We supply pneumatic parts to builders of small assembly machines.
They need a compact guided air cylinder that lifts, pushes and stops small workpieces without letting the tool turn.

1. Volume: 4,000 a year.
2. Cost: at most €20 each from the factory, complete, and at most €15,000 of tooling.
3. Double acting. Stroke 35 mm; under air it may run up to 1.5 mm longer, never shorter.
4. Supply: air at 1.5 to 10 bar, filtered to 40 µm, with no added oil. Proof pressure 15 bar.
5. Move a resisting load of 220 N outward at 10 bar. Pull at least 100 N at 5 bar.
6. Carry 1.3 kg at up to 500 mm/s and stop it at both ends without metal striking metal.
7. Take 13 N sideways on the tool face at full stroke, and 0.19 N m about the axis. Retracted, the tool face may turn by 0.1° each way.
8. Fit 40 x 40 mm and 90 mm of length when retracted, without air fittings. Mass at most 260 g.
9. Two M5 ports to ISO 16030, both on one side.
10. Customers' brackets have two fixing points on a diagonal of a 25.5 mm square centred on the axis: upper left and lower right, seen from the tool end with the ports up. They use M5 screws right through, or M6 screws into the cylinder, from either end. The points must be reachable with the cylinder complete.
11. Customers' tools need two M4 threads on the other diagonal and two 4 mm dowel holes on the bracket's diagonal, all on a 17 mm circle.
12. Customers' 4 mm round C-slot switches must fit the three sides without ports and sense the end positions.
13. Indoor use, lubricated for life.
14. The maker machines, grinds and assembles in house. Its suppliers offer castings, pressings, extrusions, plastic and rubber mouldings, sintered parts, heat treatment, plating and standard components.

# The design

## What the loads ask for

At 10 bar a 16 mm bore pushes with 201 N, short of the 220 N load. A 20 mm bore gives 314 mm² x 1 MPa = 314 N, so the load uses 70 % of it. With a 10 mm rod the pull at 5 bar is 236 mm² x 0.5 MPa = 118 N. A 12 mm rod would leave barely 100 N.

The slide weighs about 0.09 kg. With the payload, each stop must absorb ½ x 1.39 kg x (0.5 m/s)² = 0.174 J while air still pushes. At full stroke the tool face is 46.5 mm ahead of the body, which is the lever for the 13 N side load.

## Stopping the turn inside 40 mm

| Choice | Option | At the brief's limits | Result |
|---|---|---|---|
| Anti-turn | Flats on the piston rod | 0.025 mm of play at 5 mm radius is 0.29° | Misses 0.1° |
| | Two guides in line across the bore | 20 mm bore, two 2.5 mm walls, two 8 mm bushings and two 1.25 mm outer walls make 43.5 mm | Too wide |
| | Two guides on a diagonal | 36.06 mm pitch in a 36 mm square | Chosen |
| Guide bearing | Ball bushings, 12 mm outside | Need the full 40 mm with the same 1.25 mm of wall, and hardened shafts | Too dear for 13 N |
| | Plain brass bushings | 8 mm outside, 1.25 mm of wall left | Chosen |
| End stop | Air cushions | Two 8 mm cushions replace 3 mm of rubber travel: 92 mm long | Too long |
| | Rubber rings | 79 mm long | Chosen |

The brackets occupy one diagonal of the 25.5 mm square, so the guides take the other. Torque puts 190 N mm / 36.06 mm = 5.3 N on each rod. If one 5.95 mm rod took the whole side load, it would see 13 N x 46.5 mm / 20.7 mm³ = 29 MPa.

The rods reach 58 mm behind the plate. At full stroke they still pass right through their 10 mm bushings, with 9.5 mm to spare. Bushing seats, bushings and plate holes each get a 0.03 mm position zone to help both rods run free. At their worst the zones add up to 0.09 mm, more than the 0.04 mm of play, so they must shrink, or the pressed bushings be bored at pitch, before this is tested.

## Stopping 0.174 J in 1.5 mm

Each bumper is a 3.5 mm NBR ring snapped over a 2 mm stub, so 1.5 mm stands proud. At an estimated 750 N/mm, the front ring must satisfy ½ x 750x² = 174 + 314x, which gives x = 1.2 mm. Rubber stiffens as it closes, so I expect about 1 mm and size the covers for 1,150 N.

A seated ring would also shut air out of its middle. At the rear that leaves only 87 of 314 mm² to start the stroke. Four radial vents in each ring prevent this.

## Passing the force through the slide

The rod carries a 12 mm long spigot through the magnet holder and piston. Its end is flared, which saves a nut and the length for one. Push goes through the rod's shoulder and pull through the flare. The flare sees at most 1,150 N / (π x 5.97 x 1.41 mm²) = 43 MPa in shear.

The magnet sits on a hub 0.2 mm longer than itself, so riveting cannot crush it. One M5 screw holds the plate. At 5 N m it clamps with about 5,000 / (0.2 x 5) = 5,000 N. Flats 8 mm across, reached through the 3.5 mm gap behind the plate, hold the rod during tightening.

## Closing the barrel at two ends

The front must open for assembly, so a DIN 472 circlip holds a turned cover there. The rod runs directly in the cover's anodised bore, on 4.5 mm of land behind the seal. That saves a bushing.

A second circlip cover at the rear would add an O-ring, a clip and length. The €20 aim decides for a plain disc, coined into a groove with sealant. Its lip sees 1,150 N / (π x 22 x 0.7 mm²) = 24 MPa in shear. The price is a rear end that cannot be opened.

## Air, switches and thin places

Each port is 7.2 mm deep for tap and chips, which leaves a 0.8 mm floor above the bore. A 1.5 mm passage leads in. At 500 mm/s it carries 157,000 mm³/s / 1.77 mm² = 89 m/s, well below the speed of sound. The rear passage sits 1 mm nearer the back cover than its port, so the piston leaves it open even while the rear ring closes by 1.1 mm. The seal reaches neither passage.

Six switch slots come with the extrusion. The M5 head counterbores leave 0.75 mm to the body's faces.

## How 4,000 a year are made

Tooling money is meant for an extrusion die and small rubber moulds, not for a die-casting tool. Cast pores would also open in a honed bore.

| Piece | Material | Process and what it asks |
|---|---|---|
| Body | Aluminium 6063-T6 | Extruded outside, machined, bore honed to Ra 0.2, hard anodised |
| Back cover | Aluminium 6061-T4 | Turned and left bare, because coining would craze an anodised skin |
| Front cover | Aluminium 6061-T6 | Turned in two chuckings, hard anodised |
| Piston, magnet holder | Aluminium 6061-T6 | Turned in two chuckings, anodised |
| Piston rod | Steel C45 | Turned, flats milled, ground, chromed 20 µm, flared |
| Guide rods | Stainless steel 304 | Turned, ground, flared |
| Bushings | Brass C360 | Turned; outside held to ±0.005 mm |
| End plate | Aluminium 6061-T6 | Milled from flat bar, anodised |
| Bumpers | NBR, 90 Shore A | Pressed in two-part moulds |

The body is about 48 cm³, or 130 g. In steel it alone would weigh 375 g.

Bought: O-ring, rod seal with wiper lip, piston seal, ring magnet, circlip and low-head screw. There is no wiring. Two hoses run to an outside 5/2 valve.

## Assembly and service

1. Press both bushings in on pins at the guide pitch, then coin the back cover.
2. Stack holder, magnet and piston on the rod with sealant, and flare it. Add seal and bumper, grease, and insert from the front.
3. Dress the front cover, slide it over the rod and spring in the circlip.
4. Press and flare the guide rods in the plate in a jig that holds them square and at pitch.
5. Pack the bushings with grease, slide the plate group in and tighten the screw.

For new seals, the screw and circlip free the slide and the front cover. Piston and rod stay one unit.

## Check against the brief

| Need | Verdict |
|---|---|
| Volume and cost | Not costed: prices must be added up against €20 apiece and €15,000 of tooling before release. Extrusion, coined cover, flared joints and the directly running rod serve the aim |
| Stroke | To be tested: 35 mm at first contact, about 35.3 mm at 1.5 bar and 35.9 mm at 10 bar. The length tolerances must be added up to show that it never falls short of 35 mm |
| 1.5 to 10 bar, 15 bar proof | To be tested. At 1.5 bar the push is 47 N, less seal friction |
| Push and pull | Push met: 314 N against the 220 N load. Pull to be tested: 118 N at 5 bar, less seal friction |
| 1.3 kg at 500 mm/s | To be tested: 1.0 to 1.2 mm of the 1.5 mm used |
| 13 N side load, 0.19 N m | To be tested: both loads on one rod give 18.3 N x 46.5 mm / 20.7 mm³ = 41 MPa, which it bears with a yield of about 205 MPa, but the pressed corner walls have little strength to spare |
| Turn of 0.1° | To be tested: 0.06° at the nominal 0.04 mm of play; 0.063 mm is the limit. The loose end of the bushing's fits gives 0.060 mm, so they must be narrowed to leave room for the rod's tolerance |
| Size | Met: 36 x 36 x 79 mm, within 40 x 40 x 90 mm |
| Mass | To be weighed: about 230 g |
| Ports | Met: M5, 4.8 mm of full thread where 4.5 mm is asked |
| Brackets | Met: the plate's flats lie 12.5 mm from the axis, the M5 screw heads start at 13.8 mm. M6 heads at the tool end decide the flats: at 13 mm, smooth 10 mm heads would clear the plate by only 0.03 mm, and knurled ones, up to 10.22 mm, would strike it. At 12.5 mm the knurled ones have 18.03 - 5.11 - 12.5 = 0.42 mm |
| Tools | Met: M4 and 4 mm holes on the 17 mm circle |
| Switches | 4.2 mm slots take the 4 mm switches; switching to be tested |
| Indoor use, lubricated for life | Bare aluminium and brass stand indoor air. Life to be tested without added oil, once the buyer says how many strokes it means |

Weak spots that stay open; the buyer has yet to agree to the valve and the guard:

- The pressed bushings load the body's corners to an estimated 135 MPa against a yield of 170 MPa, and 162 MPa at the tight end of the fit. That is too close for an estimate: the corner must be calculated under load, and the wall thickened or the fit narrowed, before release.
- Bushings only 10 mm long let the extended tool face droop by about 0.2 mm.
- Heavier payloads must run slower. With the cylinder lying level, a payload centred ahead of the tool face must be lighter than 1.3 kg; the buyer is to be asked how far ahead the full 1.3 kg may sit.
- The slide drifts when air is lost, and a raised load comes down with it. No cylinder may be used for lifting without a pilot-operated check valve at the port that holds the load up; this costs extra and traps air, which must be let out before service, with the load propped first. The mounting decides which port that is, so the valve belongs to the machine's air circuit, like the 5/2 valve. A sheet packed with each cylinder must demand it and give the steps for service; it is still to be written.
- The gap behind the plate closes with the full pull, so the machine must guard it.

design.py (build123d, millimetres) builds the pieces and their assembly, and ends with product, the parts list, where each made piece names the folder of its shop programs. Its other words: bodies: what moves as one, the first standing still; joins: how the copies of a body hold; joints: a tree, each at 0 in the pose drawn; stops: copies that meet at the end of a range; order: each copy with the way it comes from, and how far; show: about six seconds of the product at work; stands: false if it is held, hung or bolted down; mounted: what a wall, door or bench holds; set: formed after fitting; carries: the load of its use; yearly: how many are made in a year; spec: the ratings, loads, sizes and flows of such a product; drives: what moves each axis; tools: tool points with their payload; tolerances: datums, sizes and fits that matter, by piece.

FILE: design.py
"""Compact guided air cylinder, 20 mm bore, 35 mm stroke, with piston magnet.

Every piece has the cylinder's axis as its Z, pointing toward the end plate; +Y is the port face.
"""
import math

from build123d import *

BORE = 20
STROKE = 35
EDGE = 0.3  # chamfer on edges and mouths
LEAD = 0.5  # lead-in on ends that enter a seal, bushing or seat
CONE = 30  # half angle of seal lead-ins and rivet seats
CONE_SLOPE = math.tan(math.radians(CONE))
DIAGONAL = 45  # of the guide rods, from the body's faces

# Body
BODY_W = 36
BODY_L = 32.5 + STROKE
BODY_R = 5
LINE_PITCH = 12.5  # two fine grooves along the port face
LINE_W = 1
LINE_DEPTH = 0.4
LINE_R = 0.2  # blends their lips into the face
SLOT_PITCH = 9  # two switch slots in each of the other three faces
SLOT_MOUTH = 3.3
SLOT_D = 4.2  # takes a 4 mm round cylinder switch (C-slot)
SLOT_SINK = 2.7  # from the face to the middle of the round
SLOT_R = 0.4
SLOT_SIDES = (90, 180, 270)  # from the port face

# Air ports, M5 x 0.8 (ISO 16030) for push-in fittings with a 4 mm stud
PORT_D, PORT_PITCH, PORT_CORE = 5, 0.8, 4.2
PORT_MOUTH = 5.5
PORT_TAP_LEAD = 1.5  # pitches, of a bottoming tap
PORT_TAPPED = 6  # to the tap's tip, which leaves 4.8 of full thread where the standard asks 4.5
PORT_DEPTH = PORT_TAPPED + 1.5 * PORT_PITCH  # deeper by the chip room under the tap
PORT_REAR = 5.5
PORT_FRONT = BODY_L - 10.5
PASSAGE_D = 1.5
PASSAGE_REAR = PORT_REAR - 1  # opens behind the piston

# Corner holes: guides on one diagonal, M6 mounting holes on the other
HOLE_SQUARE = 25.5
GUIDES = [(side * HOLE_SQUARE / 2, side * HOLE_SQUARE / 2) for side in (1, -1)]
MOUNTS = [(-x, y) for x, y in GUIDES]
MOUNT_D, MOUNT_PITCH, MOUNT_CORE = 6, 1, 5.2  # an M5 bolt passes through
MOUNT_REACH = 18  # end of the thread, from each face
MOUNT_SINK_D, MOUNT_SINK = 9, 5.5  # for an ISO 4762 M5 head
GUIDE_NECK_D = 6.3
GUIDE_NECK_END = 17  # from the front face
GUIDE_RELIEF_D = 7
BUSH_SEAT_D, BUSH_SEAT = 8, 11  # H7; it leaves 1.25 of wall to the body's faces

# Back cover: it drops onto a step in the bore, and a ring punch spreads the top of its rim into a groove
BACK_Z = 1
BACK_SEAT_D, BACK_RIM = 22, 1.5
BACK_STEP = BACK_Z + BACK_RIM
BACK_D = BACK_SEAT_D - 0.08  # slips in, with room for the sealant
LIP_D, LIP_T = 22.8, 0.7  # the groove, and the lip that fills it
BACK_T = 2.5  # at the boss that the rear bumper strikes
BACK_BOSS_D = 18.5
HOLD_DENT = (12, 1.4, 0.4)  # diameter, width and depth: the punch's inner ring holds the disc down
STAKE_DENT = (20, 1.8, 0.3)  # its outer ring spreads the lip

# Bumpers, NBR 90 Shore A, about 750 N/mm: each snaps over a stub and is free to bulge outward
BUMPER_T = 3.5  # gives about 1 under the hardest rated blow, of the 1.5 that it stands proud
STUB_L = 2
BUMPER_PROUD = BUMPER_T - STUB_L
FOOT_T, FOOT_LIP = 1.1, 0.4  # the groove at the stub's root
FOOT_PLAY = 0.05
REAR_BUMPER = (11, 17)  # inside and outside diameter
FRONT_BUMPER = (12.5, 17.5)
VENTS, VENT_W, VENT_DEPTH = 4, 1.5, 0.6  # let air under a seated bumper

# Piston, magnet and magnet holder
PISTON_Z = BACK_Z + BACK_T + BUMPER_PROUD
PISTON_D, PISTON_L = BORE - 0.3, 7  # with its stub
PISTON_HOLE = 6  # H7
FLARE_D = 7.6  # riveted end of the rod
SEAL_Z, SEAL_ROOT, SEAL_SLOT = 3.5, 14, 2.5  # groove for a 20 x 14 pneumatic piston seal
SEAL_W, SEAL_SHOULDER, SEAL_CROWN, SEAL_FREE = 2.2, 18, 1.2, 20.9  # the bore squeezes it by 13 %
MAGNET_D, MAGNET_HOLE, MAGNET_T = 18, 11, 3
HOLDER_Z = PISTON_Z + PISTON_L
HOLDER_L = 7
HUB_D, HUB_L = MAGNET_HOLE - 0.2, MAGNET_T + 0.2  # riveting never loads the brittle magnet
HOLDER_SOCKET = 2  # takes the rod's shoulder

# End plate
GAP = 3.5  # closes with the full pull: the machine round the cylinder must guard it
PLATE_Z = BODY_L + GAP
PLATE_T = 8
PLATE_W = 35  # along the body's sides
PLATE_FLATS = 25  # across the long flats, which let knurled M6 heads pass to the mounting holes
NOTCH_X, NOTCH_Y = 12.2, 7
EAR_R, CORNER_R, TIP_R = 5.5, 2, 1
NOTCH_R = 1.5  # room for the end mill
TOOL_CIRCLE = 17
TOOL_TAP, TOOL_PITCH, TOOL_CORE = 4, 0.7, 3.3  # M4
TOOL_PIN = 4  # H7 for ISO 2338 dowels
TOOL_TAPS = [(TOOL_CIRCLE / 2 * math.cos(math.radians(a)), TOOL_CIRCLE / 2 * math.sin(math.radians(a))) for a in (DIAGONAL, DIAGONAL + 180)]
TOOL_PINS = [(-x, y) for x, y in TOOL_TAPS]
SCREW_HOLE, SCREW_SINK_D, SCREW_SINK = 5.5, 9.5, 4
RIVET_HOLE, RIVET_D = 4, 5  # H7, and its seat for the flared guide rod
RECESS_D, RECESS = 7.5, 0.5

# Low-head socket screw DIN 6912 M5 x 10
SCREW_D, SCREW_PITCH, SCREW_L = 5, 0.8, 10
HEAD_D, HEAD_H, KEY, KEY_DEPTH = 8.5, 3.5, 4, 2.7

# Piston rod
ROD_NOMINAL = 10
ROD_D = ROD_NOMINAL - 0.07  # as ground; 20 um of chrome bring it to 10 f8
ROD_L = PLATE_Z - PISTON_Z
SPIGOT_D, SPIGOT_L = PISTON_HOLE - 0.03, PISTON_L + HOLDER_L - HOLDER_SOCKET
FLATS, FLAT_L = 8, 3.8  # for a thin 8 mm spanner
FLAT_RAMP = 1  # at 45 degrees, so that the rod seal's lip climbs off the flats
ROD_CORE, ROD_TAPPED, ROD_DRILL = 4.2, 9, 10.5  # M5 x 0.8, full thread for 7 of it, where the screw takes 6
ROD_DRILL_TIP = ROD_CORE / 2 / math.tan(math.radians(140 / 2))

# Front cover, between a step in the bore and a DIN 472 circlip
COVER_Z = HOLDER_Z + HOLDER_L + STROKE + BUMPER_T
COVER_D, COVER_L = BORE - 0.1, 9.5  # anodising takes half of the play
COVER_BORE = ROD_NOMINAL + 0.03  # the rod's bearing, from the stub to the seal and all on its greased side; before anodising
SEAT_D, SEAT_DEPTH, SEAT_LEAD = 22, 4.6, 0.5
FLANGE_D, FLANGE_T = SEAT_D - 0.2, 1.9
FLANGE_Z = BODY_L - SEAT_DEPTH - COVER_Z
NOSE_D = 13
ORING_BORE, ORING_CORD = 17, 1.5
ORING_Z, ORING_ROOT, ORING_SLOT = 2.3, 17.6, 2  # squeezes the cord by 20 %
PACKING_Z, PACKING_D, PACKING_SLOT = 2.8, 14, 3.6  # groove for a 10 x 14 pneumatic rod seal
PACKING_L, PACKING_LIP = 3.3, 0.2  # each lip is so much proud when free
WIPER_D, WIPER_L = 11.4, 1  # the nose is open at this diameter, so the wiper lip meets the returning rod first
CLIP_Z = BODY_L - SEAT_DEPTH + FLANGE_T
CLIP_GROOVE, CLIP_SLOT, CLIP_T = 23, 1.2, 1  # DIN 472 22 x 1; the slot is 1.1 H13, cut wide for the anodising
CLIP_LUG, CLIP_BACK, CLIP_HOLE, CLIP_GAP = 4.2, 2.5, 2, 5.1

# Guide rods and bushings
BUSH_BORE, BUSH_L = 6, 10  # H7
BUSH_D = BUSH_SEAT_D + 0.025  # press fit: about 135 MPa in the body's corner, which yields at 170
BUSH_BAND = 0.005  # each way on that diameter, fine-turned: only the press holds a bushing in
BUSH_NOSE = 0.15  # 15 degree lead-in, on the radius
BUSH_NOSE_L = BUSH_NOSE / math.tan(math.radians(15))
BUSH_RINGS, BUSH_RING_W, BUSH_RING_DEPTH = (2.5, 7), 0.5, 0.2  # shallow rings that take the chips of the press fit
GREASE_D, GREASE_W = 6.6, 2  # a pocket in the middle of the bore, between the two loaded ends
GUIDE_D = BUSH_BORE - 0.05  # the press closes the bushing by 0.01; the plate turns under 0.1 degree each way
GUIDE_L = STROKE + 23
GUIDE_SPIGOT = RIVET_HOLE + 0.02  # ground; the hole yields a little and locates it, shoulder and flare hold it
RIVET_CROWN = 0.2
GUIDE_ZONE = 0.03  # position of bushing seats, bushings and the plate's rod holes, so that both rods run free

# Ratings
BAR_RATED, BAR_MOST, BAR_PROOF = 5, 10, 15
PUSH_RATED, PUSH_MOST = (round(math.pi / 4 * BORE**2 * bar / 10) for bar in (BAR_RATED, BAR_MOST))  # N
SIDE_LOAD = 13  # N on the plate
TORQUE = 190  # N mm about the rod
SPEED = 500  # mm/s
BLOW = 1150  # N through a bumper: payload and slide arrive at full speed with 0.175 J, the most allowed, under 10 bar

UP = (Align.CENTER, Align.CENTER, Align.MIN)


def turned(*outline):
    """A section for revolving about Z, from (diameter, z) corners."""
    with BuildSketch(Plane.XZ) as section:
        with BuildLine():
            Polyline(*[(d / 2, z) for d, z in outline], close=True)
        make_face()
    return section.sketch


def ring(inside, outside, z, length):
    """The section of a plain groove."""
    return turned((inside, z), (outside, z), (outside, z + length), (inside, z + length))


def cone_depth(small, large):
    return (large - small) / 2 / CONE_SLOPE


def arc_radius(width, depth):
    """The radius of a round groove of that width and depth."""
    return (width**2 / 4 + depth**2) / (2 * depth)


def stub_diameters(bumper):
    """The lip and the groove of the stub that holds that bumper."""
    return bumper[0] - 2 * FOOT_PLAY, bumper[0] - 2 * FOOT_LIP


def stub(bumper, z):
    """The corners of that stub, from its end at z to the face that the bumper sits on."""
    (lip, root), seat = stub_diameters(bumper), z + STUB_L
    return [(lip - 2 * EDGE, z), (lip, z + EDGE), (lip, seat - FOOT_T), (root, seat - FOOT_T), (root, seat)]


def body_section():
    """The outside of the extrusion."""
    with BuildSketch() as slot:
        with Locations((0, -SLOT_SINK)):
            Circle(SLOT_D / 2)
        Rectangle(SLOT_MOUTH, 2 * SLOT_SINK)
    line_r = arc_radius(LINE_W, LINE_DEPTH)
    with BuildSketch() as section:
        RectangleRounded(BODY_W, BODY_W, BODY_R)
        corners = section.vertices()
        for side in SLOT_SIDES:
            with Locations(Rot(0, 0, side)):
                with Locations((-SLOT_PITCH / 2, BODY_W / 2), (SLOT_PITCH / 2, BODY_W / 2)):
                    add(slot.sketch, mode=Mode.SUBTRACT)
        lips = [v for v in section.vertices() if max(abs(v.X), abs(v.Y)) > BODY_W / 2 - SLOT_SINK and min(v.distance_to(c) for c in corners) > SLOT_R]
        fillet(lips, SLOT_R)
        with Locations((0, BODY_W / 2 + line_r - LINE_DEPTH)):
            with GridLocations(LINE_PITCH, 0, 2, 1):
                Circle(line_r, mode=Mode.SUBTRACT)
        fillet(section.vertices().group_by(Axis.Y)[-1].filter_by_position(Axis.X, -LINE_PITCH / 2 - LINE_W, LINE_PITCH / 2 + LINE_W), LINE_R)
    return section.sketch


def make_body():
    rear, front = Plane.XY.reverse(), Plane.XY.offset(BODY_L)
    step, mouth = BODY_L - SEAT_DEPTH, BORE + 2 * SEAT_LEAD
    with BuildPart() as body:
        with BuildSketch():
            RectangleRounded(BODY_W, BODY_W, BODY_R)
        extrude(amount=BODY_L)
        chamfer(body.edges().filter_by(Plane.XY), EDGE)
        extrude(body_section(), amount=BODY_L, dir=(0, 0, 1), mode=Mode.INTERSECT)
        revolve(turned((0, 0), (BACK_SEAT_D + 2 * EDGE, 0), (BACK_SEAT_D, EDGE), (BACK_SEAT_D, BACK_STEP), (BORE, BACK_STEP),
                       (BORE, step - cone_depth(BORE, mouth)), (mouth, step), (SEAT_D, step),
                       (SEAT_D, BODY_L - EDGE), (SEAT_D + 2 * EDGE, BODY_L), (0, BODY_L)), Axis.Z, mode=Mode.SUBTRACT)
        revolve(ring(0, LIP_D, BACK_Z, LIP_T), Axis.Z, mode=Mode.SUBTRACT)
        revolve(ring(0, CLIP_GROOVE, CLIP_Z, CLIP_SLOT), Axis.Z, mode=Mode.SUBTRACT)
        # Mounting holes, counterbored and tapped from both ends
        for end in (rear, front):
            with Locations(*[Plane((x, y, end.origin.Z), z_dir=end.z_dir) for x, y in MOUNTS]):
                Hole(MOUNT_CORE / 2)
                CounterBoreHole(MOUNT_D / 2, MOUNT_SINK_D / 2, MOUNT_SINK, MOUNT_REACH)
                CounterSinkHole(MOUNT_SINK_D / 2, MOUNT_SINK_D / 2 + EDGE / 2, MOUNT_SINK, 90)
        # Guide holes: bushing seat, neck, and relief to the rear face
        with Locations(*[(x, y, BODY_L) for x, y in GUIDES]):
            Hole(GUIDE_NECK_D / 2)
            CounterSinkHole(BUSH_SEAT_D / 2, BUSH_SEAT_D / 2 + EDGE, BUSH_SEAT, 90)
        with Locations(*[Plane((x, y, 0), z_dir=rear.z_dir) for x, y in GUIDES]):
            CounterSinkHole(GUIDE_RELIEF_D / 2, GUIDE_RELIEF_D / 2 + EDGE, BODY_L - GUIDE_NECK_END, 90)
        # Ports and their passages
        for port, passage in ((PORT_REAR, PASSAGE_REAR), (PORT_FRONT, PORT_FRONT)):
            with Locations(Plane((0, BODY_W / 2, port), z_dir=(0, 1, 0))):
                CounterSinkHole(PORT_D / 2, PORT_MOUTH / 2, PORT_TAPPED, 90)
                Hole(PORT_CORE / 2, PORT_DEPTH)
            with Locations(Plane((0, BODY_W / 2, passage), z_dir=(0, 1, 0))):
                Hole(PASSAGE_D / 2, BODY_W / 2)
    return body.part


def back_cover_inside():
    """Corners of the back cover from the middle of its boss out to the edge of its rim."""
    foot = BACK_BOSS_D + 2 * (BACK_T - BACK_RIM) * CONE_SLOPE
    return [(0, BACK_T), (BACK_BOSS_D, BACK_T), (foot, BACK_RIM), (BACK_D - 2 * EDGE, BACK_RIM), (BACK_D, BACK_RIM - EDGE)]


def make_back_cover():
    """As coined: the lip fills the body's groove and holds the rim down on its step."""
    with BuildPart() as cover:
        revolve(turned(*back_cover_inside(), (BACK_D, LIP_T), (LIP_D, LIP_T), (LIP_D, 0), (0, 0)), Axis.Z)
        for diameter, width, depth in (HOLD_DENT, STAKE_DENT):
            radius = arc_radius(width, depth)
            with Locations((0, 0, depth - radius)):
                Torus(diameter / 2, radius, mode=Mode.SUBTRACT)
    return cover.part


def bumper(inside, outside):
    """A rubber ring that strikes with its face z = 0; its foot points inward."""
    foot, heel = inside - 2 * FOOT_LIP, BUMPER_T - FOOT_T + FOOT_PLAY
    with BuildPart() as rubber:
        revolve(turned((inside, 0), (outside, 0), (outside, BUMPER_T), (foot + 2 * EDGE, BUMPER_T), (foot, BUMPER_T - EDGE), (foot, heel), (inside, heel)), Axis.Z)
        with PolarLocations((inside + outside) / 4, VENTS, DIAGONAL):
            Box(outside - inside, VENT_W, VENT_DEPTH, align=UP, mode=Mode.SUBTRACT)
    return rubber.part


def make_rear_bumper():
    return bumper(*REAR_BUMPER)


def make_front_bumper():
    return bumper(*FRONT_BUMPER)


def make_piston():
    with BuildPart() as piston:
        revolve(turned((FLARE_D, 0), *stub(REAR_BUMPER, 0), (PISTON_D - 2 * EDGE, STUB_L), (PISTON_D, STUB_L + EDGE),
                       (PISTON_D, PISTON_L - EDGE), (PISTON_D - 2 * EDGE, PISTON_L), (PISTON_HOLE + 2 * EDGE, PISTON_L), (PISTON_HOLE, PISTON_L - EDGE),
                       (PISTON_HOLE, cone_depth(PISTON_HOLE, FLARE_D))), Axis.Z)
        revolve(ring(SEAL_ROOT, BORE, SEAL_Z, SEAL_SLOT), Axis.Z, mode=Mode.SUBTRACT)
    return piston.part


def make_piston_seal():
    """Drawn free: the crown stands proud of the bore."""
    root, shoulder, crown = SEAL_ROOT / 2, SEAL_SHOULDER / 2, (SEAL_FREE - SEAL_CROWN) / 2
    with BuildPart() as seal:
        with BuildSketch(Plane.XZ):
            with Locations((root, 0)):
                RectangleRounded(shoulder - root, SEAL_W, EDGE, align=(Align.MIN, Align.CENTER))
                Rectangle(crown - root, SEAL_CROWN, align=(Align.MIN, Align.CENTER))
            with Locations((crown, 0)):
                Circle(SEAL_CROWN / 2)
        revolve(axis=Axis.Z)
    return seal.part


def make_magnet():
    with BuildPart() as magnet:
        Cylinder(MAGNET_D / 2, MAGNET_T, align=UP)
        Hole(MAGNET_HOLE / 2)
        fillet(magnet.edges().filter_by(GeomType.CIRCLE), EDGE)
    return magnet.part


def make_magnet_holder():
    floor = HOLDER_L - HOLDER_SOCKET
    with BuildPart() as holder:
        revolve(turned((PISTON_HOLE + 2 * EDGE, 0), (HUB_D - 2 * EDGE, 0), (HUB_D, EDGE), (HUB_D, HUB_L), (PISTON_D - 2 * EDGE, HUB_L), (PISTON_D, HUB_L + EDGE),
                       (PISTON_D, HOLDER_L - LEAD), (PISTON_D - 2 * LEAD, HOLDER_L), (ROD_NOMINAL + 2 * EDGE, HOLDER_L), (ROD_NOMINAL, HOLDER_L - EDGE),
                       (ROD_NOMINAL, floor), (PISTON_HOLE + 2 * EDGE, floor), (PISTON_HOLE, floor - EDGE), (PISTON_HOLE, EDGE)), Axis.Z)
    return holder.part


def piston_rod(*tail):
    """The rod, with the given corners at the rear end of its spigot."""
    with BuildPart() as rod:
        revolve(turned(*tail, (SPIGOT_D, SPIGOT_L), (ROD_D - 2 * EDGE, SPIGOT_L), (ROD_D, SPIGOT_L + EDGE),
                       (ROD_D, ROD_L - LEAD), (ROD_D - 2 * LEAD * CONE_SLOPE, ROD_L), (0, ROD_L)), Axis.Z)
        revolve(turned((0, ROD_L), (ROD_CORE, ROD_L), (ROD_CORE, ROD_L - ROD_DRILL), (0, ROD_L - ROD_DRILL - ROD_DRILL_TIP)), Axis.Z, mode=Mode.SUBTRACT)
        with Locations((0, 0, ROD_L)):
            CounterSinkHole(SCREW_D / 2, SCREW_D / 2 + EDGE, ROD_TAPPED, 90)
        with BuildSketch(Plane.XZ):
            flat, foot = FLATS / 2, ROD_L - FLAT_L
            Polygon((flat, ROD_L), (flat, foot), (flat + FLAT_RAMP, foot - FLAT_RAMP), (flat + FLAT_RAMP, ROD_L), align=None)
            mirror(about=Plane.YZ)
        extrude(amount=ROD_D, both=True, mode=Mode.SUBTRACT)
    return rod.part


def make_piston_rod():
    """As riveted: the flare draws piston and holder against the shoulder."""
    return piston_rod((0, 0), (FLARE_D, 0), (SPIGOT_D, cone_depth(SPIGOT_D, FLARE_D)))


def make_front_cover():
    """Its inner face is z = 0; the stub behind it carries the bumper and lengthens the rod's bearing."""
    shoulder, heel = FLANGE_Z + FLANGE_T, PACKING_Z + PACKING_SLOT
    with BuildPart() as cover:
        revolve(turned((COVER_BORE + 2 * EDGE, -STUB_L), *stub(FRONT_BUMPER, -STUB_L), (COVER_D - 2 * LEAD * CONE_SLOPE, 0), (COVER_D, LEAD), (COVER_D, FLANGE_Z),
                       (FLANGE_D, FLANGE_Z), (FLANGE_D, shoulder), (NOSE_D, shoulder), (NOSE_D, COVER_L - EDGE), (NOSE_D - 2 * EDGE, COVER_L),
                       (WIPER_D + EDGE, COVER_L), (WIPER_D, COVER_L - EDGE / 2), (WIPER_D, heel), (COVER_BORE, heel), (COVER_BORE, EDGE - STUB_L)), Axis.Z)
        revolve(ring(ORING_ROOT, BORE, ORING_Z, ORING_SLOT), Axis.Z, mode=Mode.SUBTRACT)
        revolve(ring(0, PACKING_D, PACKING_Z, PACKING_SLOT), Axis.Z, mode=Mode.SUBTRACT)
    return cover.part


def make_o_ring():
    """Stretched onto the root of its groove."""
    with BuildPart() as o_ring:
        Torus((ORING_ROOT + ORING_CORD) / 2, ORING_CORD / 2)
    return o_ring.part


def make_rod_seal():
    """Drawn free: the heel lies on z = 0, the U opens to -z, the wiper lip points to +z."""
    rod, groove, lip, length = ROD_NOMINAL, PACKING_D, 2 * PACKING_LIP, PACKING_L
    middle = (rod + groove) / 2
    with BuildPart() as seal:
        revolve(turned((groove - lip, 0), (groove - lip, -length / 2), (groove + lip, EDGE - length), (groove - lip, -length), (middle + 2 * lip, -length),
                       (middle + lip / 2, -2 * length / 3), (middle - lip / 2, -2 * length / 3), (middle - 2 * lip, -length), (rod + lip, -length), (rod - lip, EDGE - length),
                       (rod + lip, -length / 2), (rod + lip, 0), (rod - lip, WIPER_L - EDGE), (rod + lip, WIPER_L - PACKING_LIP), (WIPER_D - lip / 2, 0)), Axis.Z)
    return seal.part


def make_circlip():
    """Sprung into its groove, with the gap toward the ports."""
    outer = CLIP_GROOVE / 2
    reach, across = outer - CLIP_LUG + CLIP_HOLE, CLIP_GAP / 2 + CLIP_HOLE
    turn = math.asin(across / reach)
    with BuildPart() as clip:
        with BuildSketch() as flat:
            Circle(outer + CLIP_BACK)
            with Locations((0, 0.2 * CLIP_BACK)):
                Circle(outer - 0.8 * CLIP_BACK, mode=Mode.SUBTRACT)
            with Locations(Rot(0, 0, -math.degrees(turn))):
                with Locations((-CLIP_GAP / 4, outer)):
                    Rectangle(2 * CLIP_HOLE + CLIP_GAP / 2, 2 * CLIP_LUG)
            mirror(about=Plane.YZ)
            Circle(outer, mode=Mode.INTERSECT)
            Rectangle(CLIP_GAP, 2 * outer, align=(Align.CENTER, Align.MIN), mode=Mode.SUBTRACT)
            fillet(flat.vertices(), 0.2 * CLIP_BACK)
            with Locations(*[(side * across, reach * math.cos(turn)) for side in (-1, 1)]):
                Circle(CLIP_HOLE / 2, mode=Mode.SUBTRACT)
        extrude(amount=CLIP_T)
    return clip.part


def plate_corners():
    """(x, y, radius) round the plate, anticlockwise; the second half is the first turned by 180 degrees."""
    side, flat = PLATE_W / 2, PLATE_FLATS / 2 / math.cos(math.radians(DIAGONAL))
    half = [(side, side, EAR_R), (side - flat, side, CORNER_R), (-NOTCH_X, flat - NOTCH_X, CORNER_R), (-NOTCH_X, -NOTCH_Y, NOTCH_R), (-side, -NOTCH_Y, TIP_R)]
    return half + [(-x, -y, r) for x, y, r in half]


def plate_section():
    with BuildSketch() as section:
        Polygon(*[(x, y) for x, y, _ in plate_corners()], align=None)
        for x, y, radius in plate_corners():
            fillet(section.vertices().sort_by_distance((x, y, 0))[0], radius)
    return section.sketch


def make_end_plate():
    with BuildPart() as plate:
        extrude(plate_section(), amount=PLATE_T, dir=(0, 0, 1))
        chamfer(plate.edges().filter_by(Plane.XY), EDGE)
        with Locations((0, 0, PLATE_T)):
            Hole(SCREW_HOLE / 2)
            CounterSinkHole(SCREW_SINK_D / 2, SCREW_SINK_D / 2 + EDGE / 2, SCREW_SINK, 90)
            with Locations(*TOOL_TAPS):
                Hole(TOOL_TAP / 2)
            with Locations(*TOOL_PINS):
                CounterSinkHole(TOOL_PIN / 2, TOOL_PIN / 2 + EDGE, None, 90)
            with Locations(*GUIDES):
                Hole(RECESS_D / 2, RECESS)
        with Locations(*[(x, y, PLATE_T - RECESS) for x, y in GUIDES]):
            CounterSinkHole(RIVET_HOLE / 2, RIVET_D / 2, None, 2 * CONE)
        # Chamfered mouths on the rod side
        for places, hole in ((GUIDES, RIVET_HOLE), (TOOL_PINS, TOOL_PIN), (TOOL_TAPS, TOOL_TAP)):
            with Locations(*[Plane((x, y, 0), z_dir=(0, 0, -1)) for x, y in places]):
                CounterSinkHole(hole / 2, hole / 2 + EDGE, None, 90)
    return plate.part


def make_plate_screw():
    with BuildPart() as screw:
        revolve(turned((0, -SCREW_L), (SCREW_D - 2 * LEAD, -SCREW_L), (SCREW_D, LEAD - SCREW_L), (SCREW_D, 0), (HEAD_D, 0),
                       (HEAD_D, HEAD_H - EDGE), (HEAD_D - 2 * EDGE, HEAD_H), (0, HEAD_H)), Axis.Z)
        with BuildSketch(Plane.XY.offset(HEAD_H)):
            RegularPolygon(KEY / 2, 6, major_radius=False, rotation=DIAGONAL)
        extrude(amount=-KEY_DEPTH, mode=Mode.SUBTRACT)
    return screw.part


def guide_rod(*head):
    """The rod, with its shoulder at z = 0 and the given corners at the front end of its spigot."""
    with BuildPart() as rod:
        revolve(turned((0, -GUIDE_L), (GUIDE_D - 2 * LEAD * CONE_SLOPE, -GUIDE_L), (GUIDE_D, LEAD - GUIDE_L), (GUIDE_D, 0), (GUIDE_SPIGOT, 0), *head), Axis.Z)
    return rod.part


def make_guide_rod():
    top = PLATE_T - RECESS
    return guide_rod((GUIDE_SPIGOT, top - cone_depth(GUIDE_SPIGOT, RIVET_D)), (RIVET_D, top), (RIVET_HOLE, top + RIVET_CROWN), (0, top + RIVET_CROWN))


def make_bushing():
    with BuildPart() as bush:
        revolve(turned((BUSH_BORE + 2 * EDGE, 0), (BUSH_D - 2 * BUSH_NOSE, 0), (BUSH_D, BUSH_NOSE_L), (BUSH_D, BUSH_L),
                       (BUSH_BORE + 2 * EDGE, BUSH_L), (BUSH_BORE, BUSH_L - EDGE), (BUSH_BORE, EDGE)), Axis.Z)
        for z in BUSH_RINGS:
            revolve(ring(BUSH_D - 2 * BUSH_RING_DEPTH, BUSH_D, z, BUSH_RING_W), Axis.Z, mode=Mode.SUBTRACT)
        revolve(ring(0, GREASE_D, (BUSH_L - GREASE_W) / 2, GREASE_W), Axis.Z, mode=Mode.SUBTRACT)
    return bush.part


# The cylinder lies ports up, with its front face at x = 0 and the plate toward -x.
LYING = Plane((BODY_L, 0, BODY_W / 2), x_dir=(0, -1, 0), z_dir=(-1, 0, 0))
FRONT, REAR = [-1, 0, 0], [1, 0, 0]


def at(z, x=0, y=0):
    """A place z ahead of the body's rear face."""
    return Location(LYING) * Location((x, y, z))


def point(z, x=0, y=0):
    return [round(v, 3) for v in at(z, x, y).position]


if __name__ == "__main__":
    bushing, guide = make_bushing(), make_guide_rod()
    assembly = Compound(children=[
        at(0) * make_body(),  # Body-1
        at(BACK_Z) * make_back_cover(),  # Back cover-1
        *[at(BODY_L - BUSH_L, x, y) * bushing for x, y in GUIDES],  # Bushing
        at(COVER_Z) * make_front_cover(),  # Front cover-1
        at(COVER_Z - BUMPER_T) * make_front_bumper(),  # Front bumper-1
        at(COVER_Z + ORING_Z + ORING_SLOT / 2) * make_o_ring(),  # O-ring-1
        at(COVER_Z + PACKING_Z + PACKING_SLOT) * make_rod_seal(),  # Rod seal-1
        at(CLIP_Z) * make_circlip(),  # Circlip-1
        at(PISTON_Z) * make_piston_rod(),  # Piston rod-1
        at(PISTON_Z) * make_piston(),  # Piston-1
        at(PISTON_Z + SEAL_Z + SEAL_SLOT / 2) * make_piston_seal(),  # Piston seal-1
        at(PISTON_Z - BUMPER_PROUD) * make_rear_bumper(),  # Rear bumper-1
        at(HOLDER_Z) * make_magnet_holder(),  # Magnet holder-1
        at(HOLDER_Z + HUB_L - MAGNET_T) * make_magnet(),  # Magnet-1
        at(PLATE_Z) * make_end_plate(),  # End plate-1
        *[at(PLATE_Z, x, y) * guide for x, y in GUIDES],  # Guide rod
        at(PLATE_Z + PLATE_T - SCREW_SINK) * make_plate_screw(),  # Plate screw-1
    ])

# No electrics: the supply is air at 1.5 to 10 bar from an outside 5/2 valve. The rear port extends the plate, the front port retracts it.
product = {
    "name": "Compact guided air cylinder, 20 x 35",
    "yearly": 4000,
    "pieces": {
        "Body": {"folder": "body", "material": "aluminium 6063-T6", "finish": "anodised aluminium"},
        "Back cover": {"folder": "back_cover", "material": "aluminium 6061-T4", "finish": "aluminium", "set": True},
        "Bushing": {"folder": "bushing", "material": "brass C360", "finish": "brass"},
        "Front cover": {"folder": "front_cover", "material": "aluminium 6061-T6", "finish": "anodised aluminium"},
        "Front bumper": {"folder": "front_bumper", "material": "rubber NBR", "finish": "black rubber"},
        "Piston rod": {"folder": "piston_rod", "material": "steel C45", "finish": "chrome", "set": True},
        "Piston": {"folder": "piston", "material": "aluminium 6061-T6", "finish": "anodised aluminium"},
        "Rear bumper": {"folder": "rear_bumper", "material": "rubber NBR", "finish": "black rubber"},
        "Magnet holder": {"folder": "magnet_holder", "material": "aluminium 6061-T6", "finish": "anodised aluminium"},
        "End plate": {"folder": "end_plate", "material": "aluminium 6061-T6", "finish": "anodised aluminium"},
        "Guide rod": {"folder": "guide_rod", "material": "stainless steel 304", "finish": "stainless steel", "set": True},
        "O-ring": {"bought": f"O-ring {ORING_BORE} x {ORING_CORD}, NBR 70", "material": "rubber NBR", "finish": "black rubber", "grams": 0.12},
        "Rod seal": {"bought": "pneumatic rod seal with wiper lip 10 x 14 x 3.3, NBR U-cup, 16 bar", "material": "rubber NBR", "finish": "black rubber", "grams": 0.25},
        "Piston seal": {"bought": "double-acting pneumatic piston seal 20 x 14 x 2.2, NBR, 16 bar", "material": "rubber NBR", "finish": "black rubber", "grams": 0.4},
        "Magnet": {"bought": "ring magnet 18 x 11 x 3, magnetised along, neodymium", "material": "neodymium magnet", "finish": "nickel", "grams": 3.6},
        "Circlip": {"bought": "bore circlip DIN 472 22 x 1, groove 23 x 1.1", "material": "spring steel", "finish": "blackened spring steel", "grams": 1},
        "Plate screw": {"bought": "low-head socket cap screw DIN 6912 M5x10, class 08.8, with threadlocker patch", "material": "steel", "finish": "zinc steel", "grams": 2.8,
                        "threads": [{"male": True, "d": SCREW_D, "pitch": SCREW_PITCH, "from": [0, 0, 0], "to": [0, 0, -SCREW_L]}]},
    },
    "bodies": {
        "barrel": ["Body-1", "Back cover-1", "Bushing-1", "Bushing-2", "Front cover-1", "Front bumper-1", "O-ring-1", "Rod seal-1", "Circlip-1"],
        "slide": ["Piston rod-1", "Piston-1", "Piston seal-1", "Rear bumper-1", "Magnet holder-1", "Magnet-1", "End plate-1", "Guide rod-1", "Guide rod-2", "Plate screw-1"],
    },
    "joins": [
        ["Back cover-1", "Body-1", "stake"],
        ["Back cover-1", "Body-1", "glue"],  # anaerobic sealant on the step and round the rim makes it airtight
        ["Bushing-1", "Body-1", "press"],
        ["Bushing-2", "Body-1", "press"],
        ["Front bumper-1", "Front cover-1", "snap"],  # the rubber foot is pushed over the stub's lip
        ["Circlip-1", "Body-1", "snap"],  # closed with pliers and let go in its groove
        ["Piston rod-1", "Piston-1", "stake"],
        ["Piston rod-1", "Piston-1", "glue"],  # anaerobic sealant fills the play round the spigot and parts the two chambers
        ["Rear bumper-1", "Piston-1", "snap"],
        ["Guide rod-1", "End plate-1", "press"],
        ["Guide rod-2", "End plate-1", "press"],
        ["Guide rod-1", "End plate-1", "stake"],
        ["Guide rod-2", "End plate-1", "stake"],
    ],
    "joints": [{"name": "stroke", "type": "slide", "on": "barrel", "moves": "slide", "at": point(BODY_L), "axis": FRONT, "range": [0, STROKE]}],
    # The bumpers give about 0.2 each at 5 bar and the front cover moves up to its circlip, so the stroke under air is about 35.5
    "stops": [
        {"joint": "stroke", "at": 0, "between": ["Rear bumper-1", "Back cover-1"]},
        {"joint": "stroke", "at": STROKE, "between": ["Magnet holder-1", "Front bumper-1"]},
    ],
    # The cylinder is its own drive. These are the pushes at 5 and 10 bar; it pulls with three quarters of them, 118 and 236 N
    "drives": [{"joint": "stroke", "by": ["Body-1", "Piston-1"], "rated": PUSH_RATED, "peak": PUSH_MOST, "speed": SPEED, "brake": False}],
    # The payload is the side load that the guides are rated for at full stroke, as a mass
    "tools": [{"on": "End plate-1", "at": point(PLATE_Z + PLATE_T), "payload_kg": SIDE_LOAD / 10}],
    "order": [
        {"put": ["Body-1"]},
        {"put": ["Bushing-1", "Bushing-2"], "from": FRONT, "travel": 15},  # both at once, on two pins at the guide pitch, until the tool meets the front face
        {"put": ["Back cover-1"], "from": REAR, "travel": 10},  # onto its step, wet with sealant; coined while a post in the bore backs its boss
        {"group": "piston group", "steps": [
            {"put": ["Piston rod-1"]},
            {"put": ["Magnet holder-1"], "from": REAR, "travel": 25},
            {"put": ["Magnet-1"], "from": REAR, "travel": 15},
            {"put": ["Piston-1"], "from": REAR, "travel": 12},  # over the spigot, wet with sealant; then the rod is riveted
            {"put": ["Piston seal-1"], "from": REAR, "travel": 12},  # stretched over a cone
            {"put": ["Rear bumper-1"], "from": REAR, "travel": 8},
        ]},
        {"put": ["@piston group"], "from": FRONT, "travel": 70},  # bore, piston seal and rod take lithium grease NLGI 2, for life
        {"group": "cover group", "steps": [
            {"put": ["Front cover-1"]},
            {"put": ["Rod seal-1"], "from": FRONT, "travel": 12},  # folded to pass the open nose
            {"put": ["O-ring-1"], "from": REAR, "travel": 10},
            {"put": ["Front bumper-1"], "from": REAR, "travel": 8},
        ]},
        {"put": ["@cover group"], "from": FRONT, "travel": 20},  # with the same grease in the bearing, between the seal's lips and on the O-ring
        {"put": ["Circlip-1"], "from": FRONT, "travel": 12},
        {"group": "plate group", "steps": [
            {"put": ["End plate-1"]},
            {"put": ["Guide rod-1", "Guide rod-2"], "from": REAR, "travel": 15},  # pressed and riveted while a jig holds both square, at the guide pitch, over their whole length
        ]},
        {"put": ["@plate group"], "from": FRONT, "travel": 65},  # the pocket in each bushing and the room behind it are packed with the same grease
        {"put": ["Plate screw-1"], "from": FRONT, "travel": 20},
    ],
    "show": [
        {"move": {"stroke": STROKE}, "seconds": 1.2},
        {"move": {"stroke": STROKE}, "seconds": 0.6},
        {"move": {"stroke": 0}, "seconds": 1.2},
        {"move": {"stroke": 0}, "seconds": 0.6},
        {"move": {"stroke": STROKE}, "seconds": 0.6},
        {"move": {"stroke": STROKE}, "seconds": 0.6},
        {"move": {"stroke": 0}, "seconds": 0.6},
        {"move": {"stroke": 0}, "seconds": 0.6},
    ],
    "tolerances": {
        "Bushing": {"features": [{"at": [BUSH_D / 2, 0, z], "size": [-BUSH_BAND, BUSH_BAND], "position": GUIDE_ZONE, "ra": 0.8} for z in (1, BUSH_L / 2, BUSH_L - 1)]},
        "Body": {"features": [{"at": [x + BUSH_SEAT_D / 2, y, BODY_L - BUSH_L / 2], "position": GUIDE_ZONE} for x, y in GUIDES]},
        "End plate": {"features": [{"at": [x + RIVET_HOLE / 2, y, PLATE_T / 2], "position": GUIDE_ZONE} for x, y in GUIDES]},
    },
    "stands": False,  # bolted to its machine through the two mounting holes
    "mounted": ["Body-1"],
    "carries": [{"on": ["End plate-1"], "newtons": SIDE_LOAD}],
    "spec": {
        "size": [PLATE_Z + PLATE_T, BODY_W, BODY_W],
        "grams": 230,
        "mates": [["Body-1", "M5"], ["Body-1", "M6"], ["End plate-1", "M4"]],
        "work": [{"drive": "stroke", "by": "fluid", "out": "stroke", "travel": STROKE, "newtons": round(0.7 * PUSH_MOST), "rated": PUSH_MOST}],  # moving loads take 70 % of the push at most
        "loads": [
            {"in": "Body-1", "bar": BAR_PROOF},
            {"on": "End plate-1", "newtons": round(TORQUE / (HOLE_SQUARE / 2)), "way": [0, 0, -1], "at": point(PLATE_Z + PLATE_T, *GUIDES[0])},
            {"on": "End plate-1", "newtons": PUSH_MOST, "way": REAR, "at": point(PLATE_Z + PLATE_T)},
            {"on": "Back cover-1", "newtons": BLOW, "way": REAR, "at": point(BACK_Z + BACK_T)},
            {"on": "Front cover-1", "newtons": BLOW, "way": FRONT, "at": point(COVER_Z)},
        ],
        "flows": [
            {"of": "air", "bar": BAR_MOST, "in": point(PORT_REAR, y=BODY_W / 2 - 1), "out": point(PISTON_Z + STROKE / 2), "open": {"stroke": STROKE}, "bore": 1.2},
            {"of": "air", "bar": BAR_MOST, "in": point(PORT_FRONT, y=BODY_W / 2 - 1), "out": point(COVER_Z - STROKE / 2, y=(BORE + ROD_NOMINAL) / 4), "open": {"stroke": 0}, "bore": 1.2},
        ],
    },
}
